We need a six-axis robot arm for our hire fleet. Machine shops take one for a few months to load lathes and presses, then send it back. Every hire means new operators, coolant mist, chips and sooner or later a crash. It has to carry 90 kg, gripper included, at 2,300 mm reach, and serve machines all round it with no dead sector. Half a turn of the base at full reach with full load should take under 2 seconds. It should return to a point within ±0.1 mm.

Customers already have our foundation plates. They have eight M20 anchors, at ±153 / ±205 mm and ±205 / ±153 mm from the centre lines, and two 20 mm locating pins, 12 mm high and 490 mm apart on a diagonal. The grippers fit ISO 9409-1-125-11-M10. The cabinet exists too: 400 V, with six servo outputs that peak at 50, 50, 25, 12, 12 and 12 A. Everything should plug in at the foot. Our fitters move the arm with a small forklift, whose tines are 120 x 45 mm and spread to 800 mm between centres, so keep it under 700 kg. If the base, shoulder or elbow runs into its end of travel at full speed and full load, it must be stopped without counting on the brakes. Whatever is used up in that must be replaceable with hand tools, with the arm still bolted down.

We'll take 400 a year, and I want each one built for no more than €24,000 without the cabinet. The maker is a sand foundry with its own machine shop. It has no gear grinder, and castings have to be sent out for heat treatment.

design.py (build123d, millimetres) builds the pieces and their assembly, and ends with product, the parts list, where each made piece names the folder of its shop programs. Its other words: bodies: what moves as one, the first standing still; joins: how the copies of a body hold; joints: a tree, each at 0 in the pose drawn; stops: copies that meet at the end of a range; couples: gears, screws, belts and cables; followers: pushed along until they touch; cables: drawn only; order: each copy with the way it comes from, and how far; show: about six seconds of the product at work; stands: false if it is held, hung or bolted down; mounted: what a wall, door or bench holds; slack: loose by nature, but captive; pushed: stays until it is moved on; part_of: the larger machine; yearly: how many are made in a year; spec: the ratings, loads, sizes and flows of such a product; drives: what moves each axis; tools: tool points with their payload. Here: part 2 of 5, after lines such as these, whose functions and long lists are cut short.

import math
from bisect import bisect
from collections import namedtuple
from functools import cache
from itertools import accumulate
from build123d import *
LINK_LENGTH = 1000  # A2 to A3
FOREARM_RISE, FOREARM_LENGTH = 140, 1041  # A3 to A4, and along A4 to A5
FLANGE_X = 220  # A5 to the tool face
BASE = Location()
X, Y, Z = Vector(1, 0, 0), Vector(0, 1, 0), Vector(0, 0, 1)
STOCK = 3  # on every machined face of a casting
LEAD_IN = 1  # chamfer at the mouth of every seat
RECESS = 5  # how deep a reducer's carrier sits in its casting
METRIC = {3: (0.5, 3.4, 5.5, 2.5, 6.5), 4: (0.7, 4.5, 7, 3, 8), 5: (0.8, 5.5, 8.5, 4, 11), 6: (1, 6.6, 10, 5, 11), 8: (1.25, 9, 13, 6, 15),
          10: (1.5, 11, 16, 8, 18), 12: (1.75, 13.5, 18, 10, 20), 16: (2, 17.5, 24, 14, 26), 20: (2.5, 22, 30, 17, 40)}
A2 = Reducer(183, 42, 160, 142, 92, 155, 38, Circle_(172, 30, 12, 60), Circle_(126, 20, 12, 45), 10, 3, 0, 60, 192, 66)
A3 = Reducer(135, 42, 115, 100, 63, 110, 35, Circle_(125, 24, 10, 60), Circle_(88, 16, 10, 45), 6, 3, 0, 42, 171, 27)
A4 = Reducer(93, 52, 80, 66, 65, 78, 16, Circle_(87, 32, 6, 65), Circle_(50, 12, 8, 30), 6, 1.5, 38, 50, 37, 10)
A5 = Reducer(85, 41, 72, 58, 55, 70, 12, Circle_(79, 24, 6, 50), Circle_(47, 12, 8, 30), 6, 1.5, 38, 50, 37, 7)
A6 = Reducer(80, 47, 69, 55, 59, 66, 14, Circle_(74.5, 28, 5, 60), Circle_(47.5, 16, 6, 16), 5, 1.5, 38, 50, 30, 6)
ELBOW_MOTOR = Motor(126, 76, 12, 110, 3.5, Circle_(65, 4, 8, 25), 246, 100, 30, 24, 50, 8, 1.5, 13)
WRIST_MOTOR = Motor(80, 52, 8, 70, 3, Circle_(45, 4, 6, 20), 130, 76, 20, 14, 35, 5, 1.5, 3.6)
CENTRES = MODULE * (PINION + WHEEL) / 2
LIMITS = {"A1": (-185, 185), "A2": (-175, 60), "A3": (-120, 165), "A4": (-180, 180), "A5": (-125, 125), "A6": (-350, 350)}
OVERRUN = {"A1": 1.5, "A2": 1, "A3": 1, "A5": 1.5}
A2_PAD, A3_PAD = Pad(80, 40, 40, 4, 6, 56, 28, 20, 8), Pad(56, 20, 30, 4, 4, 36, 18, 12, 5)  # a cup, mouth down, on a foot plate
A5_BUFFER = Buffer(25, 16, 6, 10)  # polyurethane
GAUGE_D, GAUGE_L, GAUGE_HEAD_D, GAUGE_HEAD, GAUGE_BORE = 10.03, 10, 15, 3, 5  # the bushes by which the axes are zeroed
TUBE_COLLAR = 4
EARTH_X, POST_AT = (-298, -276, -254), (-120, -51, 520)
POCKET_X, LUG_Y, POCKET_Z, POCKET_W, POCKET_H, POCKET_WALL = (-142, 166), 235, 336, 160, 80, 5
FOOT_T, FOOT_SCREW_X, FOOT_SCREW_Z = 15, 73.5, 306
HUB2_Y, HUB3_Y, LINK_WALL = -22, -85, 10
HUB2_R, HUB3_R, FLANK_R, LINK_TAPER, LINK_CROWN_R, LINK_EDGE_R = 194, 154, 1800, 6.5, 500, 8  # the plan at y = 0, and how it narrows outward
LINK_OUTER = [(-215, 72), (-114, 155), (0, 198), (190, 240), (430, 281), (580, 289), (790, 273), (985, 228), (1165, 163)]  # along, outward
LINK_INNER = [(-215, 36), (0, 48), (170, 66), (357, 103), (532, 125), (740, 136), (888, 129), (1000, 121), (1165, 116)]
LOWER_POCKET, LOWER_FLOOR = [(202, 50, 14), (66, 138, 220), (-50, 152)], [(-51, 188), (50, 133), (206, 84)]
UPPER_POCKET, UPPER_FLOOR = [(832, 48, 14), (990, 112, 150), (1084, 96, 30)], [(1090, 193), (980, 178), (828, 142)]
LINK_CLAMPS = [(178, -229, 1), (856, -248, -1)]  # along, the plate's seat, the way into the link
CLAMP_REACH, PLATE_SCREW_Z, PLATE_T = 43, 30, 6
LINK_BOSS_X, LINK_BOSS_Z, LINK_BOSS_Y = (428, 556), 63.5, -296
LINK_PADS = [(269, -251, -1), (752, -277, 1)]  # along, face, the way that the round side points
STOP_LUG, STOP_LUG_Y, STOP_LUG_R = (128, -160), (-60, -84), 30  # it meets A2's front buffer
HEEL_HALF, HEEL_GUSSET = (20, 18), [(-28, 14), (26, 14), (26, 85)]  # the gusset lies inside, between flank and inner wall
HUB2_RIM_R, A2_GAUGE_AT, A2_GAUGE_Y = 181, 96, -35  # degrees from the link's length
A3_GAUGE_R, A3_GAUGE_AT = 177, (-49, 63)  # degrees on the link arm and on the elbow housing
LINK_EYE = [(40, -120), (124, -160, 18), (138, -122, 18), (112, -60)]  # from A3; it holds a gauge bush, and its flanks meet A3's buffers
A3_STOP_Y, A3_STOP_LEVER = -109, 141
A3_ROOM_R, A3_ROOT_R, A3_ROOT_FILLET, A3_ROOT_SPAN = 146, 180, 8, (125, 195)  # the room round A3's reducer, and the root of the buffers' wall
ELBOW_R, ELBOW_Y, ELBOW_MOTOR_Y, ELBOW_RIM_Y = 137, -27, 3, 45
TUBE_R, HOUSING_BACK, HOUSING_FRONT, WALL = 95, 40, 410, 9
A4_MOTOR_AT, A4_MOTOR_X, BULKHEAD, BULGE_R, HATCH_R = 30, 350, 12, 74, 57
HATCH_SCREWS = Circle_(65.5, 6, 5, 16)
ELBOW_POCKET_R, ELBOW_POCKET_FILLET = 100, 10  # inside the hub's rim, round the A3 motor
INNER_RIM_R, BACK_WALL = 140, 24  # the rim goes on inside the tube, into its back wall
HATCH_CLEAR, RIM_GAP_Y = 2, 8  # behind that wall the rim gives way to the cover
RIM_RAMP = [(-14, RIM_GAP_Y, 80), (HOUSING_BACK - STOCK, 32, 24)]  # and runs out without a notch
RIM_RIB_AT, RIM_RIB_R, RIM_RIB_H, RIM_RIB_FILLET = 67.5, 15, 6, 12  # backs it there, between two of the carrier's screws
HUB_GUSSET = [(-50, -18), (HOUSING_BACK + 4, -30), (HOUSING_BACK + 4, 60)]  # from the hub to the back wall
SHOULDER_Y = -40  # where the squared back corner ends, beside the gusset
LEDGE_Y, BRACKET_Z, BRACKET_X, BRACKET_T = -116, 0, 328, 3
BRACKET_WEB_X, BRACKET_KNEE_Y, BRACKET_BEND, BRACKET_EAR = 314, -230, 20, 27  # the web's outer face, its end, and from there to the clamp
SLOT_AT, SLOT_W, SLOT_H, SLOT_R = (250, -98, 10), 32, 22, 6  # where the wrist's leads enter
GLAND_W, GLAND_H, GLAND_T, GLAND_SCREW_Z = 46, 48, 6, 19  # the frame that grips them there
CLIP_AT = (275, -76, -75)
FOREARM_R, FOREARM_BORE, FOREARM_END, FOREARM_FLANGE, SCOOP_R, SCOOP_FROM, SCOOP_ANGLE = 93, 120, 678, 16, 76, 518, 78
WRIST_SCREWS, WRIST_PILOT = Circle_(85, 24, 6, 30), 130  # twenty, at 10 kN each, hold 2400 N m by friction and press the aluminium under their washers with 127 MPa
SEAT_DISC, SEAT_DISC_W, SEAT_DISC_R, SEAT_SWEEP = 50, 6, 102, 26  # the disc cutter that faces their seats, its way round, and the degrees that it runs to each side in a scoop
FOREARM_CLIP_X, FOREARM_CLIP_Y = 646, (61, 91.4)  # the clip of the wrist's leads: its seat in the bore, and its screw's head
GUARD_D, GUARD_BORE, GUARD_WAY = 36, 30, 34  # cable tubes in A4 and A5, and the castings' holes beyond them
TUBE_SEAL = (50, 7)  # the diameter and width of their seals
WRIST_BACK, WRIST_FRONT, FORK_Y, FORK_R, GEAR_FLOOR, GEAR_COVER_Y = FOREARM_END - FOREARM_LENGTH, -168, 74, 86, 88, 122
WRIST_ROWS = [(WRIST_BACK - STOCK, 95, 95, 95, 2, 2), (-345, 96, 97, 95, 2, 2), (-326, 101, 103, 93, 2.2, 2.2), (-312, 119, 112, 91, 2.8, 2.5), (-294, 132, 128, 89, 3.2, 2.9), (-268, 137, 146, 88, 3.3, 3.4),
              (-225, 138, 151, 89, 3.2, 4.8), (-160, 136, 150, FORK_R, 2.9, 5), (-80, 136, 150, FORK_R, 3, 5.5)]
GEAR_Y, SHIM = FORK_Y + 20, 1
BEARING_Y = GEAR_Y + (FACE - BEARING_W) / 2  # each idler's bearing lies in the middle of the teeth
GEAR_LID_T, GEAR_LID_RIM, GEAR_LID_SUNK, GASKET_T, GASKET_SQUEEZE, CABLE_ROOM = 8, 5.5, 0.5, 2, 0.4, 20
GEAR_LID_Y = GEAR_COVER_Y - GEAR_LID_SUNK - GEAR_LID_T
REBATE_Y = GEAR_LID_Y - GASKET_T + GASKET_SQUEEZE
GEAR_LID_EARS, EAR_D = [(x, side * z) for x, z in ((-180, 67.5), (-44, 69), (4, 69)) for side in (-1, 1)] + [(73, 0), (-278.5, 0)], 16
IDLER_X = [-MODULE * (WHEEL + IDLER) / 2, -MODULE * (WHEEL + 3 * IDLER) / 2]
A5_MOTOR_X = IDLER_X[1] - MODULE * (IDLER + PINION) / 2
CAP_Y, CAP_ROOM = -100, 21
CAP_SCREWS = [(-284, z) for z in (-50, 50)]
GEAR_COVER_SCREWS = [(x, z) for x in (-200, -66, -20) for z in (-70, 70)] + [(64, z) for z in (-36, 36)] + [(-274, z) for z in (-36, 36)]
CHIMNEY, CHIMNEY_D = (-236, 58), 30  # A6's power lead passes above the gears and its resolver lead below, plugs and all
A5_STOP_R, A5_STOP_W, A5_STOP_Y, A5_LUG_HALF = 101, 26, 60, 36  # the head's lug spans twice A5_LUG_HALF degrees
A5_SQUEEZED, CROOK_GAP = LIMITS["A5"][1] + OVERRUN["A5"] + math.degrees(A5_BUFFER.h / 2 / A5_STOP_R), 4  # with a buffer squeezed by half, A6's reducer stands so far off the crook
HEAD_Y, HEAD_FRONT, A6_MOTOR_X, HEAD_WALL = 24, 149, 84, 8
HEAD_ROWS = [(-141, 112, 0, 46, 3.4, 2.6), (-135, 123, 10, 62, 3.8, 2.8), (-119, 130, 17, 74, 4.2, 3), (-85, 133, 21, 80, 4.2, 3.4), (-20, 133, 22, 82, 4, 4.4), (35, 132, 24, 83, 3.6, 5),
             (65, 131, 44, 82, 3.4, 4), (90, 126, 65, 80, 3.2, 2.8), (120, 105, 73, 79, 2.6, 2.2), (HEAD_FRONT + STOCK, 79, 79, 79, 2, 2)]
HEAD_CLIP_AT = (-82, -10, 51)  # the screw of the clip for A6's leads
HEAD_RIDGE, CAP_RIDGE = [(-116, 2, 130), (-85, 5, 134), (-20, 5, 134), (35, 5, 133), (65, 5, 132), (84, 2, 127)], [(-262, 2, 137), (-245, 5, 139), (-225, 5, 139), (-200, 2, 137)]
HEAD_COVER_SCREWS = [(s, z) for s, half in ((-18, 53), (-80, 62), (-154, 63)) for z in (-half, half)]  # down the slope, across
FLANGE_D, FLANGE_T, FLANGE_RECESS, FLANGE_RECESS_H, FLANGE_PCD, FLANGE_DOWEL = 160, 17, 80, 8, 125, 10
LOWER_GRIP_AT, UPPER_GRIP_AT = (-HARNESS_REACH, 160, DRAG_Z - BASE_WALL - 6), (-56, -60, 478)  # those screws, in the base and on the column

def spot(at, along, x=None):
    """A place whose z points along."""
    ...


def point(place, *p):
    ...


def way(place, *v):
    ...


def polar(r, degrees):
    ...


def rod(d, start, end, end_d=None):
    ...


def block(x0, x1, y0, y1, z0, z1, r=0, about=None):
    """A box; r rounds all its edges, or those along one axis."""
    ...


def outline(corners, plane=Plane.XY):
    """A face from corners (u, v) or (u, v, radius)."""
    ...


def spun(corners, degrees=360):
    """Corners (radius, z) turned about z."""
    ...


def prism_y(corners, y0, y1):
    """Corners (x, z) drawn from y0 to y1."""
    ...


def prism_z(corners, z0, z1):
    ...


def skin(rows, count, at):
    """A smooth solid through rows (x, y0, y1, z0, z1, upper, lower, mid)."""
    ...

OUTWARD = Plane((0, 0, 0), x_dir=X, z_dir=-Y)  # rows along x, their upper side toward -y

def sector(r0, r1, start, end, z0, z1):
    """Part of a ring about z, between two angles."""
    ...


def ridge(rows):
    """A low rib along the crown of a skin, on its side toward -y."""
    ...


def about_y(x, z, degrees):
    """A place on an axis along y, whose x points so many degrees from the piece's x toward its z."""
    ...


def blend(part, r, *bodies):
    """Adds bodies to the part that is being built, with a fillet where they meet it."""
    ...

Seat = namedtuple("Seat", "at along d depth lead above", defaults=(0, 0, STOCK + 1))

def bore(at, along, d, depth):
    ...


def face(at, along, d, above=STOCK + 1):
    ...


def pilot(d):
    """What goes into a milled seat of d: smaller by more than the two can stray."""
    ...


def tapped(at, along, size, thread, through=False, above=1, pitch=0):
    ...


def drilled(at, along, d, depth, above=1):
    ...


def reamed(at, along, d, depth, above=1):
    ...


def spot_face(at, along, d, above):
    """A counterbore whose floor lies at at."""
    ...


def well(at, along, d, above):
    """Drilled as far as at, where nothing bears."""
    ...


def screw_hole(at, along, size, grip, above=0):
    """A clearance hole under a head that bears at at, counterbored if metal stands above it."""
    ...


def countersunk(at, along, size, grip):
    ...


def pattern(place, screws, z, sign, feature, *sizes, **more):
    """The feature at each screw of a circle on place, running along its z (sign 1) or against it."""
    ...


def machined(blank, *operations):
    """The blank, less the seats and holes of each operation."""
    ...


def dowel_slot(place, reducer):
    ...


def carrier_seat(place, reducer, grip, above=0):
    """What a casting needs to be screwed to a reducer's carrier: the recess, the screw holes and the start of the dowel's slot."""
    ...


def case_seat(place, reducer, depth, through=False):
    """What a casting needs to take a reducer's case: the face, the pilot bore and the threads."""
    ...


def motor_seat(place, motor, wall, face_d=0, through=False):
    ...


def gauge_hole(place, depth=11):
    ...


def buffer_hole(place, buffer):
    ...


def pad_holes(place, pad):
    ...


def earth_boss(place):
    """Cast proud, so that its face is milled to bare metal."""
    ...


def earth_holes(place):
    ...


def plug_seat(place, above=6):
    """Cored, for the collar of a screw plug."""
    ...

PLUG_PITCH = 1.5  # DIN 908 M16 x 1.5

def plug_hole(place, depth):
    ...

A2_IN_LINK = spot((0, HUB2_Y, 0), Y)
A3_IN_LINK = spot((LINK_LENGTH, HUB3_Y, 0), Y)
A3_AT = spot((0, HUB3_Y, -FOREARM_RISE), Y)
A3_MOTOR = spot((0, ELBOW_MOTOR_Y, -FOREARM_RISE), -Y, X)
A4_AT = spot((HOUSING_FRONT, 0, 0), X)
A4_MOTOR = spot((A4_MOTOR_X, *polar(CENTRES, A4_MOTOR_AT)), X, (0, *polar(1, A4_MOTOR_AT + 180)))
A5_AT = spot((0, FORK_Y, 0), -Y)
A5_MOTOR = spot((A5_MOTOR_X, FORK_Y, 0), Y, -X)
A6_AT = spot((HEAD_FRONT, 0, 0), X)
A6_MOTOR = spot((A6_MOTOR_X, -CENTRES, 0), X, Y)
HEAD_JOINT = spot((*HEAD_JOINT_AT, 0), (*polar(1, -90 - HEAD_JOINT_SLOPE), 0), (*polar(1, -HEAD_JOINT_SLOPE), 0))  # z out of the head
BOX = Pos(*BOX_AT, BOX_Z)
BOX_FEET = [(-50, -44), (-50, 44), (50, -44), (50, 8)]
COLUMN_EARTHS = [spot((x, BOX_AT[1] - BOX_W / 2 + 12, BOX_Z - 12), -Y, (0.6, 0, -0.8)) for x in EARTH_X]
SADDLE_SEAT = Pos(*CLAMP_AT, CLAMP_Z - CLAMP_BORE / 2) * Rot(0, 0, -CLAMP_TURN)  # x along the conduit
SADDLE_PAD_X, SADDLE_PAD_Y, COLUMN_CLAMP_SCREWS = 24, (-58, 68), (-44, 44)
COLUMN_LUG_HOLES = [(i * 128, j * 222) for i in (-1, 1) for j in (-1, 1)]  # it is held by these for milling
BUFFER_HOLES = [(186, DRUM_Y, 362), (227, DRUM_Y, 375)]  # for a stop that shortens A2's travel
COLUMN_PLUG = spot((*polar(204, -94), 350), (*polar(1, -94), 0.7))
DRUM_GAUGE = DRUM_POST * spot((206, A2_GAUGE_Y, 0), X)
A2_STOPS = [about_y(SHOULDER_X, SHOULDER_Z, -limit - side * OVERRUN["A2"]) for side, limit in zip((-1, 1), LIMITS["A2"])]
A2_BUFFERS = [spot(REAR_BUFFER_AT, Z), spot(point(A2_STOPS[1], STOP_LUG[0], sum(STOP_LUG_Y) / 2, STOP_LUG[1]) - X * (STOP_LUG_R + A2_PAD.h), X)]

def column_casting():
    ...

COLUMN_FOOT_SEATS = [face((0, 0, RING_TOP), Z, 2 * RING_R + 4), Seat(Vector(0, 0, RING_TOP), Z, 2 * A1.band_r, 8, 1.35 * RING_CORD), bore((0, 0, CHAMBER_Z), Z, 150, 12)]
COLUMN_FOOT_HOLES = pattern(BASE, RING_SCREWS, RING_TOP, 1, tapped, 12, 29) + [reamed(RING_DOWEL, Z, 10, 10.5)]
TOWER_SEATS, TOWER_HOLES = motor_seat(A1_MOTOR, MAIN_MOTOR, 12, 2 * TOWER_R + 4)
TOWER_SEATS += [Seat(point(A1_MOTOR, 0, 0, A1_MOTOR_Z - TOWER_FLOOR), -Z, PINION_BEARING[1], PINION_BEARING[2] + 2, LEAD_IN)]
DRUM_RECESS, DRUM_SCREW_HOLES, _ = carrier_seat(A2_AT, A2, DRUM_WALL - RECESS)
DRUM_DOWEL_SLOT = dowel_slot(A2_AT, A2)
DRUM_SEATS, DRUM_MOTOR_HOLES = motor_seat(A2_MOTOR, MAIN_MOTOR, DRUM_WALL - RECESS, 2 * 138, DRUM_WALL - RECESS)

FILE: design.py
COLUMN_CLAMPING = [drilled((*p, FOOT_SCREW_Z + 13), -Z, 9, 27) for p in COLUMN_LUG_HOLES]
COLUMN_JIG = [tapped((i * FOOT_SCREW_X, j * LUG_Y, FOOT_SCREW_Z), -Y * j, 16, 27) for i in (-1, 1) for j in (-1, 1)]
COLUMN_JIG += [tapped(point(SADDLE_SEAT, 0, y, 0), -Z, 8, 16) for y in COLUMN_CLAMP_SCREWS] + [tapped(POST_AT, -Z, 6, 16)]
COLUMN_JIG += [tapped(point(SADDLE_SEAT, SADDLE_PAD_X, y, -15), way(SADDLE_SEAT, -1, 0, 0), 6, 12) for y in (-28, 15)]  # for the user's fittings
COLUMN_JIG += [tapped(point(BOX, *p, 0), -Z, 6, 15, True) for p in BOX_FEET] + [h for p in COLUMN_EARTHS for h in earth_holes(p)]
COLUMN_JIG += [tapped(p, Y, 8, 14) for p in BUFFER_HOLES] + [tapped(Vector(UPPER_GRIP_AT) - Y * 10, Y, 6, 10, True)]
COLUMN_JIG += plug_hole(COLUMN_PLUG, 45) + [gauge_hole(DRUM_GAUGE, 13)] + [h for b in A2_BUFFERS for h in pad_holes(b, A2_PAD)]


def make_column():
    return machined(column_casting(), COLUMN_FOOT_SEATS + TOWER_SEATS + DRUM_RECESS + DRUM_SEATS + [DRUM_DOWEL_SLOT], COLUMN_FOOT_HOLES + TOWER_HOLES + DRUM_SCREW_HOLES + DRUM_MOTOR_HOLES + COLUMN_CLAMPING + COLUMN_JIG)


# ---------------------------------------------------------------- link arm

LINK_GAUGE = about_y(LINK_LENGTH, 0, A3_GAUGE_AT[0]) * spot((A3_GAUGE_R, -120, 0), -Y)
HUB2_GAUGE = about_y(0, 0, A2_GAUGE_AT) * spot((HUB2_RIM_R, A2_GAUGE_Y, 0), X)
LINK_EARTH = spot((185, -96, -32), -Y, X)  # on the lower pocket's floor
HEEL = A2_STOPS[0].inverse() * A2_BUFFERS[0] * Pos(0, 0, A2_PAD.h)  # on its face, z into the link


def link_plan(inset, y):
    """Two hubs, and the flanks that touch both."""
    inset -= y * math.tan(math.radians(LINK_TAPER))
    to_a2, to_a3 = FLANK_R + HUB2_R, FLANK_R + HUB3_R
    along = (to_a2**2 - to_a3**2 + LINK_LENGTH**2) / (2 * LINK_LENGTH)
    hubs, flanks = (Vector(0, y, 0), Vector(LINK_LENGTH, y, 0)), [Vector(along, y, side * math.sqrt(to_a2**2 - along**2)) for side in (-1, 1)]
    touch = lambda flank, toward: flank + (toward - flank).normalized() * (FLANK_R + inset)
    edges = [Edge.make_three_point_arc(touch(f, hubs[0]), touch(f, Vector(along, y, 0)), touch(f, hubs[1])) for f in flanks]
    edges += [Edge.make_three_point_arc(touch(flanks[0], hub), hub + X * sign * (r - inset), touch(flanks[1], hub)) for hub, r, sign in zip(hubs, (HUB2_R, HUB3_R), (-1, 1))]
    return Face(Wire(edges))


def link_skin(wall):
    """The arm's outside, or with a wall the room inside it."""
    outer, inner = (Edge.make_spline([(x, sign * wall - y, 0) for x, y in rows]) for rows, sign in ((LINK_OUTER, 1.1), (LINK_INNER, -1)))
    sag = LINK_CROWN_R - math.sqrt(LINK_CROWN_R**2 - 210**2)
    crowns = [Wire([Edge.make_three_point_arc(p + (0, sag, -210), p, p + (0, sag, 210)), *Wire.make_polygon([p + (0, sag, 210), (p.X, 30, 210), (p.X, 30, -210), p + (0, sag, -210)], close=False).edges()]) for p in (outer @ (k / 14) for k in range(15))]
    hollow = Face(Wire([inner, *Wire.make_polygon([inner @ 1, ((inner @ 1).X, 50, 0), ((inner @ 0).X, 50, 0), inner @ 0], close=False).edges()]))
    with BuildPart() as part:
        extrude(link_plan(wall, 0), 300, dir=-Y, taper=LINK_TAPER)
        add(Solid.make_loft(crowns), mode=Mode.INTERSECT)
        extrude(Pos(0, 0, -250) * hollow, 500, dir=Z, mode=Mode.SUBTRACT)
        fillet((part.faces() - part.faces().filter_by(GeomType.CONE)).edges(), LINK_EDGE_R - wall / 3)
    return part.part


def floor_band(floor, low, high):
    """What lies between two offsets of a cable pocket's floor."""
    lower, upper = ([(x, -(y + offset), -250) for x, y in floor] for offset in (low, high))
    edges = [Edge.make_three_point_arc(*lower), Edge.make_line(lower[2], upper[2]), Edge.make_three_point_arc(*upper[::-1]), Edge.make_line(upper[0], lower[0])]
    return Solid.extrude(Face(Wire(edges)), Z * 500)

@cache
def link_casting():
    half_l, half_w = HEEL_HALF
    with BuildPart() as room:
        add(link_skin(LINK_WALL))
        for plan, floor in ((LOWER_POCKET, LOWER_FLOOR), (UPPER_POCKET, UPPER_FLOOR)):
            add(prism_y(plan + [(x, -z, *r) for x, z, *r in plan[::-1]], -320, -60) & floor_band(floor, -4, 200))
            add(floor_band(floor, -13, 0), mode=Mode.SUBTRACT)
        add([block(x + min(28 * way_in, 58 * way_in) - 5 * (way_in < 0), x + max(28 * way_in, 58 * way_in) + 5 * (way_in > 0), -300, y, -50, 50) for x, y, way_in in LINK_CLAMPS], mode=Mode.SUBTRACT)
        add([rod(26, (x, -300, z), (x, -256, z)) for x in LINK_BOSS_X for z in (-LINK_BOSS_Z, LINK_BOSS_Z)], mode=Mode.SUBTRACT)
        add([block(x - 34, x + 34, -300, y + 11, -120, 120) for x, y, _ in LINK_PADS] + [block(x - 16, x + 16, -300, y + 22, -32, 32, 6) for x, y, _ in LINK_PADS], mode=Mode.SUBTRACT)
        add([rod(2 * HUB2_R + 20, (0, 0, 0), (0, -60, 0))], mode=Mode.SUBTRACT)
        add([earth_boss(LINK_EARTH), HEEL * Solid.extrude(outline(HEEL_GUSSET, Plane.YZ.offset(-half_l)), X * 2 * half_l)], mode=Mode.SUBTRACT)
    with BuildPart() as part:
        add(link_skin(0))
        add(A2_IN_LINK * spun([(0, STOCK), (HUB2_RIM_R, STOCK), (HUB2_RIM_R, -38), (176, -62), (0, -62)]))
        add(A3_IN_LINK * spun([(0, STOCK), (133, STOCK), (133, -38), (128, -54), (0, -54)]))
        # the stop lug with its rib
        u, v = STOP_LUG
        blend(part, 8, rod(48, (u, STOP_LUG_Y[1] + 1, v * 0.97), (u, -176, v * 0.8), 26))
        add(spot((u, STOP_LUG_Y[0], v), -Y) * spun([(0, 0), (STOP_LUG_R, 0, 4), (STOP_LUG_R, 24, 4), (0, 24)]))
        add(HEEL * block(-half_l, half_l, -half_w, half_w, 0, 30, 4, Axis.Y))  # the heel
        add(Pos(LINK_LENGTH, 0, 0) * prism_y(LINK_EYE, LINK_GAUGE.position.Y, -102))
        add(prism_y([(1044, -118), (1088, -138), (1106, -78)], -132, -119))
        # bosses, pads and the long rib of the outer face
        add([rod(32, (x, -256, z), (x, LINK_BOSS_Y, z), 25) for x in LINK_BOSS_X for z in (-LINK_BOSS_Z, LINK_BOSS_Z)])
        for x, y, sign in LINK_PADS:
            pad = lambda y0, y1: rod(140, (x - 27 * sign, y0, 0), (x - 27 * sign, y1, 0)) & block(x - 27 * sign - 80 * (sign < 0), x - 27 * sign + 80 * (sign > 0), -400, 0, -80, 80)
            add(pad(y + 10, y))
            add(pad(y, -320), mode=Mode.SUBTRACT)
        add(skin([(x, -w, w, y - 14, y + h, 2, 2, y - 6) for x, w, y, h in ((335, 6, 267, -2), (375, 22, 273, 4), (520, 30, 287, 7), (640, 20, 287, 4), (695, 6, 284, -2))], 12, OUTWARD))
        add(room.part, mode=Mode.SUBTRACT)
        add([rod(2 * (A2.back_r - STOCK), (0, 0, 0), (0, -85, 0)), rod(2 * (A3.back_r - STOCK), (LINK_LENGTH, -60, 0), (LINK_LENGTH, -142, 0))], mode=Mode.SUBTRACT)
    return part.part


HUB2_SEATS, HUB2_HOLES = case_seat(A2_IN_LINK, A2, A2.back_h + 1)
HUB3_SEATS, HUB3_HOLES = case_seat(A3_IN_LINK, A3, A3.back_h + 1)
PLATE_SCREWS = [(x + CLAMP_REACH * way_in, y, z) for x, y, way_in in LINK_CLAMPS for z in (-PLATE_SCREW_Z, PLATE_SCREW_Z)]
PLATE_GRIP = 10
LINK_CLAMPING = [h for x, y, z in PLATE_SCREWS for h in screw_hole((x, y - PLATE_GRIP, z), Y, 6, PLATE_GRIP, 14)]
LINK_CLAMPING += [drilled((x, y + (175 if x < 500 else 125), z), -Y, 6.6, 55) for x, y, z in PLATE_SCREWS]  # in the inner wall: it is held by these for milling
LINK_JIG = [tapped((x, LINK_BOSS_Y, z), Y, 8, 16) for x in LINK_BOSS_X for z in (-LINK_BOSS_Z, LINK_BOSS_Z)]
LINK_JIG += [tapped((x, y, z), Y, 8, 14) for x, y, _ in LINK_PADS for z in (-15.5, 15.5)]
LINK_JIG += [gauge_hole(LINK_GAUGE, 19), gauge_hole(HUB2_GAUGE), *earth_holes(LINK_EARTH)]


def make_link_arm():
    return machined(link_casting(), HUB2_SEATS + HUB3_SEATS, HUB2_HOLES + HUB3_HOLES + LINK_CLAMPING + LINK_JIG)


# ---------------------------------------------------------------- elbow housing

HATCH = spot((HOUSING_BACK, *polar(CENTRES, A4_MOTOR_AT)), -X)
BRACKET_SCREWS = [(BRACKET_X, LEDGE_Y, BRACKET_Z + j * 16) for j in (-1, 1)]
ELBOW_RIM_HOLES = [(u, v - FOREARM_RISE) for u, v in (polar(116, a) for a in (-10, -70, -130, -175))]  # it is held by these for milling
ELBOW_LUG_HOLES = [(104, -64), (112, 104), (8, 122)]  # and by these
A4_GAUGE_Y = -18
ELBOW_GAUGES = [about_y(0, -FOREARM_RISE, A3_GAUGE_AT[1]) * spot((A3_GAUGE_R, -95, 0), -Y), spot((398, A4_GAUGE_Y, -112), -Z)]
ELBOW_PLUG = spot((380, *polar(CENTRES + BULGE_R - 24, A4_MOTOR_AT)), (0, *polar(1, A4_MOTOR_AT)))
ELBOW_PORT = spot((376, *polar(TUBE_R, -70)), (0, *polar(1, -70)))  # the old oil leaves here
FIN_X, FIN_Y, FIN_Z = 334, 38, 138
LOWER_BOSS, ELBOW_EARTH = (327, -20, -134), spot((196, -99, 6), -Y, X)


def a3_buffer(side, limit, root, tip):
    """The seat of the buffer that a flank of the link's eye meets at the end of A3's travel; x runs out along that flank."""
    root, tip = (Vector(u, A3_STOP_Y, v) for u, v, *_ in (root, tip))
    out = (tip - root).normalized()
    return about_y(0, -FOREARM_RISE, limit + side * OVERRUN["A3"]) * spot(root + out * (A3_STOP_LEVER - root.dot(out)), out.cross(Y) * -side, out) * Pos(0, 0, -A3_PAD.h)


A3_BUFFERS = [a3_buffer(-1, LIMITS["A3"][0], *LINK_EYE[:2]), a3_buffer(1, LIMITS["A3"][1], *LINK_EYE[:1:-1])]
A3_GAUGE_FACE = face(ELBOW_GAUGES[0].position, Y, 38)  # the link's eye passes 4 over the bush's head
GLAND = spot(SLOT_AT, -Y)


def elbow_pocket():
    """The room inside the hub's rim."""
    with BuildPart() as part:
        with BuildSketch(Plane.XZ.offset(-ELBOW_MOTOR_Y - STOCK)) as sketch:
            with Locations((0, -FOREARM_RISE)):
                Circle(ELBOW_POCKET_R)
                with Locations(polar(ELBOW_POCKET_R - RIM_RIB_H + RIM_RIB_R, RIM_RIB_AT)):
                    Circle(RIM_RIB_R, mode=Mode.SUBTRACT)
            fillet(sketch.vertices().sort_by(Axis.Y)[-2:], RIM_RIB_FILLET)
        extrude(amount=150, dir=Y)
        fillet(part.faces().sort_by(Axis.Y)[0].edges(), ELBOW_POCKET_FILLET)
    return part.part


def wall_root():
    """Carries the wall between A3's buffers into the hub's rim."""
    (start, end), inner, back = A3_ROOT_SPAN, ELBOW_R - 20, 6 - ELBOW_RIM_Y
    profile = [(inner, -ELBOW_Y), (A3_ROOM_R, -ELBOW_Y, A3_ROOT_FILLET), (A3_ROOM_R, -HUB3_Y), (A3_ROOT_R, -HUB3_Y), (A3_ROOT_R, 0, 30), (A3_ROOM_R, back, 10), (inner, back)]
    return spot((0, 0, -FOREARM_RISE), -Y) * Rot(0, 0, start) * spun(profile, end - start)


@cache
def elbow_casting():
    _, motor_y, motor_z = A4_MOTOR.position
    on_a3 = lambda r, y0, y1: rod(2 * r, (0, y0, -FOREARM_RISE), (0, y1, -FOREARM_RISE))
    along_a4 = lambda profile: spot((0, 0, 0), X) * spun(profile)
    along_motor = lambda profile: spot((0, motor_y, motor_z), X) * spun(profile)

    def web(y, r, start, through, end):
        toe = (polar(r, start)[0], polar(r, start)[1] - FOREARM_RISE)
        edges = [Edge.make_three_point_arc(toe, through, end), *Wire.make_polygon([end, (end[0], -20), (50, -20), (50, -FOREARM_RISE), toe], close=False).edges()]
        return Plane.XZ.offset(-y) * Face(Wire(edges))

    def shoulder(wall):
        """The squared back corner, with the A3 gauge."""
        corner = prism_y([(22 + wall, wall - 6), (22 + wall, 20, 8), (96, 82 - wall * 1.2, 14), (200 - wall, 60 - wall), (200 - wall, wall - 6)], wall - 93, SHOULDER_Y - wall)
        return corner.chamfer(6, None, corner.faces().sort_by(Axis.Y)[0].edges()) if not wall else corner

    with BuildPart() as room:
        back = HOUSING_BACK + BACK_WALL
        add(along_a4([(0, back), (TUBE_R - WALL, back, 10), (TUBE_R - WALL, A4_MOTOR_X - STOCK, 5), (0, A4_MOTOR_X - STOCK)]))
        add(along_motor([(0, back), (HATCH_R, back), (BULGE_R - WALL, back + 10), (BULGE_R - WALL, A4_MOTOR_X - STOCK, 5), (0, A4_MOTOR_X - STOCK)]))
        add(shoulder(WALL + 3))
        add([ELBOW_GAUGES[0] * rod(30, (0, 0, STOCK), (0, 0, -17)), ELBOW_EARTH * rod(16, (0, 0, 0), (0, 0, -24))], mode=Mode.SUBTRACT)
        add([on_a3(INNER_RIM_R, -120, 160), on_a3(156, -120, ELBOW_Y + WALL)], mode=Mode.SUBTRACT)
        add(along_motor([(0, 0), (HATCH_R, 0), (HATCH_R, 100), (0, 100)]))  # the A4 motor's way in
    with BuildPart() as part:
        add(along_a4([(0, HOUSING_BACK + 2), (TUBE_R, HOUSING_BACK + 2, 16), (TUBE_R, 380), (TUBE_R - 1, HOUSING_FRONT + STOCK), (0, HOUSING_FRONT + STOCK)]))
        blend(part, 10, along_motor([(0, HOUSING_BACK - STOCK), (BULGE_R, HOUSING_BACK - STOCK), (BULGE_R, 355, 20), (42, 402, 10), (0, 402)]))
        loft([web(ELBOW_Y + 1, ELBOW_R - 3, -38, (195, -140), (296, -42)), web(ELBOW_RIM_Y - 1, ELBOW_R - 12, -56, (186, -172), (352, -80))])
        loft([outline(c, Plane.XZ.offset(-y)) for y, c in ((ELBOW_Y + 3, [(120, -208), (296, -46), (120, -30)]), (-74, [(160, -66), (312, -48), (160, -30)]))])  # flares into the tube
        add(A3_AT * spun([(0, ELBOW_Y - HUB3_Y), (ELBOW_R, ELBOW_Y - HUB3_Y, 3), (ELBOW_R - 8, ELBOW_RIM_Y - HUB3_Y, 5), (0, ELBOW_RIM_Y - HUB3_Y)]))
        add(prism_y(HUB_GUSSET, ELBOW_Y, RIM_GAP_Y))
        # ledges and bosses for the user's fittings
        blend(part, 6, block(195, 388, LEDGE_Y, -60, 36, 56, 5))
        add(block(BRACKET_WEB_X - 3, BRACKET_X + 14, LEDGE_Y, -70, BRACKET_Z - 28, 46, 4))
        blend(part, 5, block(232, 395, 56, -LEDGE_Y, -78, -50, 5))
        blend(part, 5, block(FIN_X - 14, FIN_X + 14, -56, 56, 55, FIN_Z, 4))
        blend(part, 8, rod(44, (*LOWER_BOSS[:2], -80), LOWER_BOSS, 30))
        add(block(-24, 6, -22, 22, -FOREARM_RISE - 146, -FOREARM_RISE - 120, 5))
        add([shoulder(0), GLAND * block(-GLAND_W / 2 - 2, GLAND_W / 2 + 2, -GLAND_H / 2 - 2, GLAND_H / 2 + 4, -18, 0, 6, Axis.Z)])
        # the wall between A3's buffers, with a flat on which the casting stands for milling
        low, high = ([(p.X, p.Z, 3) for p in (point(b, x, 0, z) for x, z in ((-44, 0), (A3_PAD.length / 2 + 1, 0), (A3_PAD.length / 2 - 4, -20)))] for b in A3_BUFFERS)
        wall = prism_y([*low, (low[-1][0], -90, 3), (-162, -46, 30), *high[::-1], (-100, -85)], A3_STOP_Y - A3_PAD.width / 2, ELBOW_RIM_Y)
        for (_, tip, _), (x, z) in zip((low, high), (polar(A3_ROOT_R - 5, a) for a in A3_ROOT_SPAN[::-1])):  # cheeks, from its tips to the ends of its root
            wall += prism_y([tip[:2], (x, z - FOREARM_RISE), (-140, -75)], HUB3_Y, ELBOW_RIM_Y)
        wall &= rod(428, (0, A3_STOP_Y - A3_PAD.width / 2, -FOREARM_RISE), (0, ELBOW_RIM_Y, -FOREARM_RISE), 600)
        add(wall & rod(600, (0, -130, -FOREARM_RISE), (0, ELBOW_RIM_Y - 6, -FOREARM_RISE), 2 * ELBOW_R - 20))
        add([earth_boss(ELBOW_EARTH), rod(22, CLIP_AT, (CLIP_AT[0], -20, CLIP_AT[2])), ELBOW_GAUGES[0] * rod(34, (0, 0, STOCK), (0, 0, -15), 40)])
        blend(part, 3, ELBOW_GAUGES[1] * rod(22, (0, 0, 0), (0, 0, -24)))
        add(Pos(0, *ELBOW_LUG_HOLES[1]) * block(FIN_X - 14, FIN_X + 14, -26, 11, -30, 11, 5, Axis.X))  # tooling lug
        add(ELBOW_PLUG * rod(32, (0, 0, -14), (0, 0, 1)))
        add(plug_seat(ELBOW_PLUG, 24), mode=Mode.SUBTRACT)
        add([on_a3(A3_ROOM_R, -130, ELBOW_Y), elbow_pocket(), on_a3(ELBOW_MOTOR.pilot / 2 - STOCK, -40, 20)], mode=Mode.SUBTRACT)
        add(wall_root())
        add(room.part, mode=Mode.SUBTRACT)
        add(prism_y([(138, -172, 6), (214, -104, 5), (126, -104, 6)], -10, 60), mode=Mode.SUBTRACT)  # lightens the web
        gap = prism_z([(-85, RIM_GAP_Y), *RIM_RAMP, (HOUSING_BACK - STOCK, 60), (-85, 60)], -75, 0)
        add([rod(2 * (BULGE_R + HATCH_CLEAR), (-140, motor_y, motor_z), (HOUSING_BACK - STOCK, motor_y, motor_z)), gap], mode=Mode.SUBTRACT)  # clears the cover
        # gear chamber and passages
        add([rod(2 * (A4.back_r - STOCK), (A4_MOTOR_X + BULKHEAD, 0, 0), (420, 0, 0)), rod(GUARD_D + 4, (330, 0, 0), (370, 0, 0))], mode=Mode.SUBTRACT)
        add(along_motor([(0, 330), (WRIST_MOTOR.pilot / 2 - STOCK, 330), (WRIST_MOTOR.pilot / 2 - STOCK, 372), (20, 389), (12, 389), (12, 395), (0, 395)]), mode=Mode.SUBTRACT)
        add(GLAND * block(-SLOT_W / 2, SLOT_W / 2, -SLOT_H / 2, SLOT_H / 2, -30, 1, SLOT_R, Axis.Z), mode=Mode.SUBTRACT)
    return part.part


ELBOW_RECESS, ELBOW_SCREW_HOLES, ELBOW_SCREW_SEATS = carrier_seat(A3_AT, A3, ELBOW_MOTOR_Y - ELBOW_Y - RECESS, STOCK + ELBOW_POCKET_FILLET)
ELBOW_DOWEL_SLOT = dowel_slot(A3_AT, A3)
ELBOW_MOTOR_SEATS, ELBOW_MOTOR_HOLES = motor_seat(A3_MOTOR, ELBOW_MOTOR, ELBOW_MOTOR_Y - ELBOW_Y - RECESS, 2 * 83)
A4_SEATS, A4_HOLES = case_seat(A4_AT, A4, A4.back_h + 1)
A4_SEATS += [bore((A4_MOTOR_X + BULKHEAD, 0, 0), -X, *TUBE_SEAL)]
A4_MOTOR_SEATS, A4_MOTOR_HOLES = motor_seat(A4_MOTOR, WRIST_MOTOR, 6, through=BULKHEAD)
HATCH_SEATS = [face(HATCH.position, X, 2 * BULGE_R + 2)]
HATCH_HOLES = pattern(HATCH, HATCH_SCREWS, 0, -1, tapped, 5, 12)
ELBOW_CLAMPING = [drilled((x, ELBOW_Y, z), Y, 6.6, ELBOW_RIM_Y - ELBOW_Y + 1) for x, z in ELBOW_RIM_HOLES]
ELBOW_CLAMPING += [drilled((FIN_X + 14, y, z), -X, 6.6, 29) for y, z in ELBOW_LUG_HOLES[1:]] + [drilled((232, *ELBOW_LUG_HOLES[0]), X, 8.5, 96), drilled((395, *ELBOW_LUG_HOLES[0]), -X, 6.6, 70)]
ELBOW_JIG = [tapped(p, Y, 6, 17) for p in BRACKET_SCREWS + [CLIP_AT]] + [tapped((x, LEDGE_Y, 46), Y, 8, 16) for x in (327, 377)] + earth_holes(ELBOW_EARTH)
ELBOW_JIG += [tapped((FIN_X, j * FIN_Y, FIN_Z), -Z, 10, 20) for j in (-1, 1)] + [tapped(LOWER_BOSS, Z, 8, 16)]
ELBOW_JIG += [gauge_hole(g) for g in ELBOW_GAUGES] + [h for b in A3_BUFFERS for h in pad_holes(b, A3_PAD)] + [tapped(ELBOW_PLUG.position, way(ELBOW_PLUG, 0, 0, -1), 16, 31, True, pitch=PLUG_PITCH)]
ELBOW_JIG += [tapped(ELBOW_PORT.position, way(ELBOW_PORT, 0, 0, -1), 8, 20, True)]
ELBOW_JIG += A4_MOTOR_HOLES + [tapped(point(GLAND, 0, j * GLAND_SCREW_Z, 0), Y, 4, 17, True) for j in (-1, 1)]


def make_elbow_housing():
    return machined(elbow_casting(), ELBOW_RECESS + ELBOW_MOTOR_SEATS + A4_SEATS + A4_MOTOR_SEATS + HATCH_SEATS + [A3_GAUGE_FACE, ELBOW_DOWEL_SLOT], ELBOW_SCREW_HOLES + ELBOW_SCREW_SEATS + ELBOW_MOTOR_HOLES + A4_HOLES + HATCH_HOLES + ELBOW_CLAMPING + ELBOW_JIG)


HATCH_T = 6


@cache
def hatch_casting():
    with BuildPart() as part:
        add(spun([(0, 8), (50, 8, 4), (HATCH_R - 2, -STOCK), (BULGE_R, -STOCK), (BULGE_R - 0.6, 12, 3), (54, 15, 6), (0, 15)]))
    return part.part


HATCH_JIG = pattern(BASE, HATCH_SCREWS, HATCH_T, -1, screw_hole, 5, HATCH_T, 10)


def make_elbow_cover():
    return machined(hatch_casting(), [face((0, 0, 0), Z, 2 * BULGE_R + 4)], HATCH_JIG)


# ---------------------------------------------------------------- forearm

FOREARM_BACK = HOUSING_FRONT + A4.face - RECESS
FOREARM_GRIP = 16
WRIST_JOINT = spot((FOREARM_END, 0, 0), X)
WRIST_SCREW_PLACES = [(*polar(WRIST_SCREWS.r, a), 0) for a in range(0, 360, 360 // WRIST_SCREWS.count) if a % 90]
WRIST_DOWEL = point(WRIST_JOINT, WRIST_SCREWS.r, 0, 0)  # clocks the wrist
FOREARM_GAUGES = [(FOREARM_BACK + x, A4_GAUGE_Y, -104) for x in (11, 35)]
FOREARM_CLIP, SCOOPS = spot((FOREARM_CLIP_X, FOREARM_CLIP_Y[0], 0), -Y, -Z), [45 + 90 * k for k in range(4)]


@cache
def forearm_casting():
    floor = FOREARM_END - FOREARM_FLANGE - STOCK
    scoop = Rot(0, 0, -SCOOP_ANGLE / 2) * spun([(FOREARM_R + 4, SCOOP_FROM - 14), (SCOOP_R, SCOOP_FROM + 60, 60), (SCOOP_R, floor, 2), (FOREARM_R + 4, floor)], SCOOP_ANGLE)
    scoop &= Solid.extrude(outline([(-62, floor + 5), (-46, SCOOP_FROM - 4, 34), (46, SCOOP_FROM - 4, 34), (62, floor + 5)], Plane.YZ), X * 120)
    with BuildPart() as part:
        with BuildSketch(Plane.XY):
            Polygon((FOREARM_BACK - STOCK, GUARD_D / 2 - STOCK), (FOREARM_BACK - STOCK, FOREARM_R), (floor, FOREARM_R - 2), (floor, TUBE_R), (FOREARM_END + STOCK, TUBE_R),
                    (FOREARM_END + STOCK, FOREARM_BORE / 2), (FOREARM_BACK + 23, FOREARM_BORE / 2), (FOREARM_BACK + 23, GUARD_D / 2 - STOCK), align=None)
        revolve(axis=Axis.X)
        add([spot((0, 0, 0), X) * Rot(0, 0, a) * scoop for a in SCOOPS], mode=Mode.SUBTRACT)
        add(FOREARM_CLIP * rod(14, (0, 0, 0), (0, 0, 4), 18), mode=Mode.SUBTRACT)  # the clip's seat
        (start, y, z), (end, *_) = FOREARM_GAUGES
        add(block(start - 7, end + 7, y - 8, y + 8, z, -85, 3))  # the lug of A4's gauge
    return part.part


FOREARM_RECESS, FOREARM_SCREW_HOLES, FOREARM_SCREW_SEATS = carrier_seat(A4_AT, A4, FOREARM_GRIP, 4)
FOREARM_DOWEL_SLOT = dowel_slot(A4_AT, A4)
FOREARM_SEATS = [face((FOREARM_BACK, 0, 0), X, 200), face((FOREARM_END, 0, 0), -X, 200), bore((FOREARM_END, 0, 0), -X, WRIST_PILOT, 6), *FOREARM_RECESS,
                 Seat(Vector(FOREARM_BACK, 0, 0), X, GUARD_D + 10, RECESS + TUBE_COLLAR), Seat(Vector(FOREARM_BACK, 0, 0), X, GUARD_WAY, 25)]
FOREARM_JIG = FOREARM_SCREW_HOLES + [h for p in WRIST_SCREW_PLACES for h in screw_hole(point(WRIST_JOINT, *p[:2], -FOREARM_FLANGE - STOCK), X, 6, FOREARM_FLANGE + STOCK)]
FOREARM_JIG += [reamed(WRIST_DOWEL, -X, 6, 6.5)] + [reamed(p, Z, GAUGE_BORE, 10) for p in FOREARM_GAUGES]
FOREARM_JIG += [countersunk((FOREARM_CLIP_X, FOREARM_CLIP_Y[1], 0), -Y, 6, FOREARM_CLIP_Y[1] - FOREARM_CLIP_Y[0])]


def make_forearm():
    with BuildPart() as part:
        add(forearm_casting())
        with BuildSketch(Plane.YZ.offset(FOREARM_END - FOREARM_FLANGE)):  # the seats of the wrist's screws
            for a in SCOOPS:
                SlotArc(Edge.make_circle(SEAT_DISC_R, start_angle=a - SEAT_SWEEP, end_angle=a + SEAT_SWEEP), SEAT_DISC)
        extrude(amount=-SEAT_DISC_W, mode=Mode.SUBTRACT)
    return machined(part.part, FOREARM_SEATS + [FOREARM_DOWEL_SLOT], FOREARM_JIG + FOREARM_SCREW_SEATS)


# ---------------------------------------------------------------- wrist body and its covers

WRIST_REAR = spot((WRIST_BACK, 0, 0), X)
SPIGOT_D, SPIGOT_H = pilot(WRIST_PILOT), 5
GREASE_PORTS = [(-106, z) for z in (-51, 51)]  # it is also held by these for milling
WRIST_DENTS = [((-331, -100, 20 * side), (-335, -80, 64 * side)) for side in (-1, 1)]  # behind the motor cap's screws
WRIST_EYE = (-199, -84, -72)  # takes a lifting eye
WRIST_GAUGE = spot((*polar(FORK_R + 1, -22)[:1], 100, polar(FORK_R + 1, -22)[1]), (polar(1, -22)[0], 0, polar(1, -22)[1]))
GEAR_ROOM = [(62, -58.5, 58), (62, 58.5, 58), (-176, 58.5, 30), (-268, 13, 12), (-268, -13, 12), (-176, -58.5, 30)]
CABLE_HOLLOW = [(57, -57, 54), (57, 57, 54), (-248, 57, 20), (-262, 0, 40), (-248, -57, 20)]  # in the gear cover
A5_REACH = LIMITS["A5"][1] + OVERRUN["A5"] + A5_LUG_HALF
A5_BUFFERS = [about_y(0, 0, side * A5_REACH) * spot((A5_STOP_R, A5_STOP_Y, side * A5_BUFFER.h), Z * -side) for side in (-1, 1)]


def gear_room(grow=0):
    """Its outline in x and z, so much larger all round."""
    with BuildSketch() as sketch:
        add(outline(GEAR_ROOM))
        if grow:
            offset(amount=grow)
    return sketch.face()


@cache
def wrist_skin(wall):
    tip = [(u, 136, 150, half, 3, 5.5) for u, half in (polar(FORK_R, 90 - a) for a in (0, 22, 42, 58, 72, 82))]
    rows = WRIST_ROWS if wall else WRIST_ROWS + tip
    return skin([(x, wall - half, half - wall, wall - far, near - wall, a, b, -max(0, far - 95) / 2) for x, near, far, half, a, b in rows], 20 if wall else 40, OUTWARD)

@cache
def wrist_shell():
    """Body and motor cap as one, with the room for the head."""
    with BuildPart() as part:
        add(wrist_skin(0))
        add(prism_z([(WRIST_FRONT - 22, -150), (WRIST_FRONT - 3, -85, 60), (WRIST_FRONT, FORK_Y, 55), (120, FORK_Y), (120, -150)], -120, 120), mode=Mode.SUBTRACT)
        fillet(part.edges(Select.NEW), 8)
    return part.part


@cache
def wrist_casting():
    neck = lambda gap: spot((0, 0, 0), X) * spun([(0, 100), (A6.band_r + gap - 12, 100), (A6.band_r + gap, 126, 30), (A6.band_r + gap, FLANGE_X), (0, FLANGE_X)])  # round the head's neck and A6's reducer
    scoops = lambda gap: [about_y(0, 0, side * A5_SQUEEZED) * neck(gap) for side in (-1, 1)]
    with BuildPart() as room:
        add(wrist_skin(WALL))
        add(block(WRIST_BACK + 24, WRIST_FRONT - WALL - 2, -80, FORK_Y - STOCK, -100, 100, 8), mode=Mode.INTERSECT)
        add([*(rod(30, *dent) for dent in WRIST_DENTS), *scoops(CROOK_GAP + WALL)], mode=Mode.SUBTRACT)
        add(rod(24, (*WRIST_EYE[:2], -100), (*WRIST_EYE[:2], -52)), mode=Mode.SUBTRACT)
    with BuildPart() as part:
        add(wrist_shell())
        add([block(-400, 200, GEAR_COVER_Y + STOCK, 200, -120, 120), block(-400, 200, -200, CAP_Y - STOCK, -120, 120)], mode=Mode.SUBTRACT)
        add([rod(2 * A5.band_r - 2, (0, FORK_Y - STOCK, 0), (0, FORK_Y + 4, 0)), rod(WRIST_PILOT + 2 * STOCK, (WRIST_BACK - SPIGOT_H - STOCK, 0, 0), (WRIST_BACK, 0, 0))])
        add(WRIST_GAUGE * rod(22, (0, 0, -12), (0, 0, 0)))
        add([rod(4, *dent, 15) for dent in WRIST_DENTS], mode=Mode.SUBTRACT)
        add(scoops(CROOK_GAP), mode=Mode.SUBTRACT)  # the crook's edges give way to A6's reducer and the head's neck
        fillet(part.edges(Select.NEW), 5)
        # rooms for the motor, the gears and the cables
        add(room.part, mode=Mode.SUBTRACT)
        add([rod(112, (WRIST_BACK - 20, 0, 0), (WRIST_BACK + 40, 0, 0)), rod(112, (A5_MOTOR_X, -120, 0), (A5_MOTOR_X, -60, 0))], mode=Mode.SUBTRACT)
        add([prism_y(GEAR_ROOM, GEAR_FLOOR, 150), rod(2 * (A5.back_r - STOCK), (0, 60, 0), (0, GEAR_FLOOR + 1, 0))], mode=Mode.SUBTRACT)
        add(rod(WRIST_MOTOR.pilot - 2 * STOCK, (A5_MOTOR_X, 60, 0), (A5_MOTOR_X, GEAR_FLOOR + 1, 0)), mode=Mode.SUBTRACT)
        add([rod(CHIMNEY_D, (CHIMNEY[0], 60, side * CHIMNEY[1]), (CHIMNEY[0], 150, side * CHIMNEY[1])) for side in (-1, 1)], mode=Mode.SUBTRACT)
        add([rod(27, (x, GEAR_FLOOR - 1, 0), (x, BEARING_Y - SHIM + STOCK, 0), 24) for x in IDLER_X])
        # between A5's buffers
        ends = [point(b, side * A5_STOP_W / 2, 0, 0) for b, way_round in zip(A5_BUFFERS, (1, -1)) for side in (way_round, -way_round)]
        add(prism_y([(p.X, p.Z, 2) for p in ends], A5_STOP_Y - A5_STOP_W / 2, FORK_Y + 1))
    return part.part


FORK_SEATS, FORK_HOLES = case_seat(A5_AT, A5, GEAR_FLOOR - FORK_Y, True)
A5_MOTOR_SEATS, A5_MOTOR_HOLES = motor_seat(A5_MOTOR, WRIST_MOTOR, 6, through=GEAR_FLOOR - FORK_Y)
IDLER_SEATS = [face((x, BEARING_Y - SHIM, 0), -Y, 40) for x in IDLER_X]
AXLE_SEATS = [Seat(Vector(x, BEARING_Y - SHIM, 0), -Y, 15, 5, LEAD_IN / 2) for x in IDLER_X]
IDLER_HOLES = [tapped((x, BEARING_Y - SHIM - 5, 0), -Y, 6, 18.5, True) for x in IDLER_X]
GEAR_COVER_HOLES = [tapped((x, GEAR_COVER_Y, z), -Y, 5, 12) for x, z in GEAR_COVER_SCREWS]
CAP_HOLES = [tapped((x, CAP_Y, z), Y, 5, 12) for x, z in CAP_SCREWS]
WRIST_REAR_HOLES = [tapped(point(WRIST_REAR, p), X, 6, 16) for p in WRIST_SCREW_PLACES] + [reamed(WRIST_DOWEL - X * FOREARM_LENGTH, X, 6, 6)]
EAR_SEATS = [spot_face((x, GEAR_LID_Y, z), -Y, EAR_D + 1, GEAR_COVER_Y - GEAR_LID_Y + 1) for x, z in GEAR_LID_EARS]
EAR_HOLES = [tapped((x, GEAR_LID_Y, z), -Y, 4, 10) for x, z in GEAR_LID_EARS]
WRIST_CLAMPING = [tapped((x, GEAR_FLOOR, z), -Y, 8, GEAR_FLOOR - FORK_Y, True) for x, z in GREASE_PORTS]
WRIST_JIG = A5_MOTOR_HOLES + [gauge_hole(WRIST_GAUGE), well(WRIST_EYE, Z, 15, 14), tapped(WRIST_EYE, Z, 8, 12)]
WRIST_JIG += [buffer_hole(b, A5_BUFFER) for b in A5_BUFFERS]
WRIST_SPIGOT = [(0, -10), (110, -10), (110, 0), (SPIGOT_D / 2, 0), (SPIGOT_D / 2, LEAD_IN - SPIGOT_H), (SPIGOT_D / 2 - LEAD_IN, -SPIGOT_H), (0, -SPIGOT_H)]


def make_wrist_body():
    with BuildPart() as part:
        add(wrist_casting())
        add([block(-400, 200, GEAR_COVER_Y, 200, -120, 120), block(-400, 0, -200, CAP_Y, -120, 120), WRIST_REAR * spun(WRIST_SPIGOT)], mode=Mode.SUBTRACT)
        extrude(Plane.XZ.offset(-REBATE_Y) * gear_room(GEAR_LID_RIM), 20, dir=Y, mode=Mode.SUBTRACT)
    return machined(part.part, FORK_SEATS + A5_MOTOR_SEATS + IDLER_SEATS + AXLE_SEATS, FORK_HOLES + IDLER_HOLES + GEAR_COVER_HOLES + CAP_HOLES + WRIST_REAR_HOLES + EAR_SEATS + EAR_HOLES + WRIST_CLAMPING + WRIST_JIG)


COVER_GRIP = 7  # under the head of every cover's screw
COVER_WELL = 5  # in a cover's joint face, round each hole: sinks the head of a screw that holds it while that face is milled


def cover_holes(places, outward, above):
    """Drilled from the joint face, where each has a well, and counterbored from outside."""
    seat = COVER_GRIP + COVER_WELL
    return [h for p in map(Vector, places) for h in (drilled(p, outward, METRIC[5][1], seat + min(above, 49), STOCK + 1), well(p + outward * COVER_WELL, outward, 13, COVER_WELL + STOCK + 1),
                                                     spot_face(p + outward * seat, -outward, METRIC[5][4], above))]


@cache
def gear_cover_casting(stock=STOCK):
    """Its pattern is a tenth of the stock fuller outside, so that the rim cleans up."""
    with BuildPart() as part:
        add(Pos(0, stock / 10, 0) * wrist_skin(0))
        add(block(-400, 200, -200, GEAR_COVER_Y - stock, -120, 120), mode=Mode.SUBTRACT)
        extrude(outline(CABLE_HOLLOW, Plane.XZ.offset(-GEAR_COVER_Y + 4)), CABLE_ROOM + 4, dir=Y, taper=10, mode=Mode.SUBTRACT)
    return part.part


GEAR_COVER_JIG = cover_holes([(x, GEAR_COVER_Y, z) for x, z in GEAR_COVER_SCREWS], Y, 20)


def make_gear_cover():
    return machined(gear_cover_casting(0), GEAR_COVER_JIG)


@cache
def cap_casting():
    with BuildPart() as part:
        add(wrist_shell())
        add(block(-400, 0, -200, CAP_Y + STOCK, -120, 120), mode=Mode.INTERSECT)
        add(ridge(CAP_RIDGE))
        add(spot((A5_MOTOR_X, CAP_Y, 0), -Y) * spun([(0, -5), (53, -5), (49, CAP_ROOM, 10), (0, CAP_ROOM)]), mode=Mode.SUBTRACT)
    return part.part


CAP_JIG = cover_holes([(x, CAP_Y, z) for x, z in CAP_SCREWS], -Y, 18)


def make_motor_cap():
    with BuildPart() as part:
        add(cap_casting())
        add(block(-400, 0, CAP_Y, 0, -120, 120), mode=Mode.SUBTRACT)
    return machined(part.part, CAP_JIG)


# ---------------------------------------------------------------- swivel head and its cover

HEAD_COVER_PLACES = [point(HEAD_JOINT, s, z, 0) for s, z in HEAD_COVER_SCREWS]
HEAD_PORTS = [(-18, z) for z in (-45, 45)]  # grease ports in the bulkhead
HEAD_BOSSES = [(126, -104, z) for z in (-36, 36)]
HEAD_RIBS = [(130, -63, z) for z in (-69, 69)]  # the ends of two long bosses
HEAD_GAUGE = spot(HEAD_RIBS[0], -Y)
HEAD_GRIP = 13


@cache
def head_shell():
    """Head and cover as one."""
    rows = lambda wall: [(x + wall * (x < -100), wall - half, half - wall, wall - far, near - wall, a, b, max(0, near - far) / 3) for x, near, far, half, a, b in HEAD_ROWS]
    with BuildPart() as room:
        add(skin(rows(HEAD_WALL), 22, OUTWARD))
        add(block(-200, A6_MOTOR_X - STOCK, -200, HEAD_Y - RECESS - HEAD_GRIP - 2, -100, 100), mode=Mode.INTERSECT)
        add([HEAD_JOINT * block(s - 10, s + 10, z - 10 - 40 * (z < 0), z + 10 + 40 * (z > 0), -22, 90, 8, Axis.Z) for s, z in HEAD_COVER_SCREWS], mode=Mode.SUBTRACT)
        add(rod(18, HEAD_CLIP_AT, Vector(HEAD_CLIP_AT) + Y * 18, 20), mode=Mode.SUBTRACT)  # the clip's boss
    with BuildPart() as part:
        add(skin(rows(0), 24, OUTWARD))
        add(spot((0, 0, 0), -Y) * sector(80, A5_STOP_R + A5_STOP_W / 2, -A5_LUG_HALF, A5_LUG_HALF, STOCK - FORK_Y, -36))  # A5's stop lug
        add(rod(2 * A5.band_r + 6, (0, HEAD_Y, 0), (0, 100, 0)), mode=Mode.SUBTRACT)  # clears the A5 reducer
        add([rod(2 * A5.band_r - 8, (0, -10, 0), (0, HEAD_Y, 0)), spot((0, 0, 0), X) * spun([(0, 118), (71, 118), (A6.band_r - 1.2, 129), (A6.band_r - 0.5, HEAD_FRONT + STOCK), (0, HEAD_FRONT + STOCK)])])
        add([rod(32, (x, y + 24, z), (x, y, z), 18) for x, y, z in HEAD_BOSSES])
        add([rod(20, (x, y, z), (x, -12, z), 18) for x, y, z in HEAD_RIBS])
        add([rod(21, (x, y, z), (x, y - 40, z), 24) for x, y, z in HEAD_RIBS], mode=Mode.SUBTRACT)
        add([spot((90, -104, 60 * side), (26, 17, -side)) * spun([(0, -6), (8, -6, 5), (3, 28), (0, 28)]) for side in (-1, 1)])  # two small tapered bosses
        add(room.part, mode=Mode.SUBTRACT)
    return part.part


def beyond_joint(z):
    return HEAD_JOINT * block(-400, 200, -200, 200, z, 300)


@cache
def head_casting():
    with BuildPart() as part:
        add(head_shell())
        add(beyond_joint(STOCK), mode=Mode.SUBTRACT)
        # gear chamber and passages
        add(spot((0, 0, 0), X) * spun([(0, A6_MOTOR_X + BULKHEAD), (59, A6_MOTOR_X + BULKHEAD), (A6.back_r - STOCK, 125), (A6.back_r - STOCK, 160), (0, 160)]), mode=Mode.SUBTRACT)
        add(A6_MOTOR * spun([(0, -10), (WRIST_MOTOR.pilot / 2 - STOCK, -10), (WRIST_MOTOR.pilot / 2 - STOCK, 16), (19, 30), (19, 38), (8, 45), (0, 45)]), mode=Mode.SUBTRACT)
        add(rod(GUARD_WAY, (0, -10, 0), (0, 40, 0)), mode=Mode.SUBTRACT)
        add([spot((0, 0, 0), -Y) * Pos(*polar(A5.carrier_screws.r, a)) * rod(20, (0, 0, 40), (0, 0, 100)) for a in (-75, 75)], mode=Mode.SUBTRACT)  # the way to two of the carrier's screws
    return part.part


HEAD_RECESS, HEAD_SCREW_HOLES, HEAD_SCREW_SEATS = carrier_seat(A5_AT, A5, HEAD_GRIP, 3)
HEAD_DOWEL_SLOT = dowel_slot(A5_AT, A5)
HEAD_RECESS += [Seat(Vector(0, HEAD_Y - RECESS, 0), -Y, GUARD_D + 10, TUBE_COLLAR)]
A6_SEATS, A6_HOLES = case_seat(A6_AT, A6, A6.back_h + 1)
(_, A6_MOTOR_BORE), A6_MOTOR_HOLES = motor_seat(A6_MOTOR, WRIST_MOTOR, 6, through=BULKHEAD + 1)
A6_PAD, A6_PAD_R = WRIST_MOTOR.side / 2 + 1, 7  # the motor's face is a square pocket
HEAD_CLAMPING = [tapped((A6_MOTOR_X - STOCK, y, z), X, 6, BULKHEAD + STOCK, True) for y, z in HEAD_PORTS]
HEAD_JIG = A6_MOTOR_HOLES + [tapped(p, way(HEAD_JOINT, 0, 0, -1), 5, 12, above=STOCK + 1) for p in HEAD_COVER_PLACES]
HEAD_JIG += [tapped(p, Y, 6, 9) for p in HEAD_BOSSES + HEAD_RIBS[1:]] + [gauge_hole(HEAD_GAUGE), tapped(HEAD_CLIP_AT, Y, 6, 12)]


def make_swivel_head():
    with BuildPart() as part:
        add(head_casting())
        add([beyond_joint(0), A6_MOTOR * block(-A6_PAD, A6_PAD, -A6_PAD, A6_PAD, -STOCK - 1, 0, A6_PAD_R, Axis.Z)], mode=Mode.SUBTRACT)
    return machined(part.part, [*HEAD_RECESS, *A6_SEATS, A6_MOTOR_BORE, HEAD_DOWEL_SLOT], HEAD_SCREW_HOLES + HEAD_SCREW_SEATS + A6_HOLES + HEAD_CLAMPING + HEAD_JIG)


@cache
def head_cover_casting():
    with BuildPart() as part:
        add(head_shell())
        add(beyond_joint(-STOCK), mode=Mode.INTERSECT)
        add(ridge(HEAD_RIDGE))
        add(A6_MOTOR * block(-43, 43, -43, 43, -100, 1, 6, Axis.Z), mode=Mode.SUBTRACT)
    return part.part


HEAD_COVER_JIG = cover_holes(HEAD_COVER_PLACES[:2], way(HEAD_JOINT, 0, 0, 1), 20) + cover_holes(HEAD_COVER_PLACES[2:], way(HEAD_JOINT, 0, 0, 1), 80)


def make_head_cover():
    with BuildPart() as part:
        add(head_cover_casting())
        add(beyond_joint(0), mode=Mode.INTERSECT)
    return machined(part.part, HEAD_COVER_JIG)


# ---------------------------------------------------------------- turned pieces, gears

FLANGE_FLOOR = RECESS - FLANGE_T  # the carrier's face, below the tool face
FLANGE_GROOVE_D, FLANGE_GROOVE = 157, (-7, -10)
FLANGE_OUTLINE = [(FLANGE_D / 2 - 1, 0), (FLANGE_D / 2, -1), (FLANGE_D / 2, FLANGE_GROOVE[0]), *[(FLANGE_GROOVE_D / 2, z) for z in FLANGE_GROOVE], (FLANGE_D / 2, FLANGE_GROOVE[1]), (FLANGE_D / 2, 1 - FLANGE_T), (FLANGE_D / 2 - 1, -FLANGE_T)]
FLANGE_HOLES = [tapped((*polar(FLANGE_PCD / 2, a), 0), -Z, 10, FLANGE_T, True) for a in range(30, 360, 30)] + [reamed((FLANGE_PCD / 2, 0, 0), -Z, FLANGE_DOWEL, 10)]
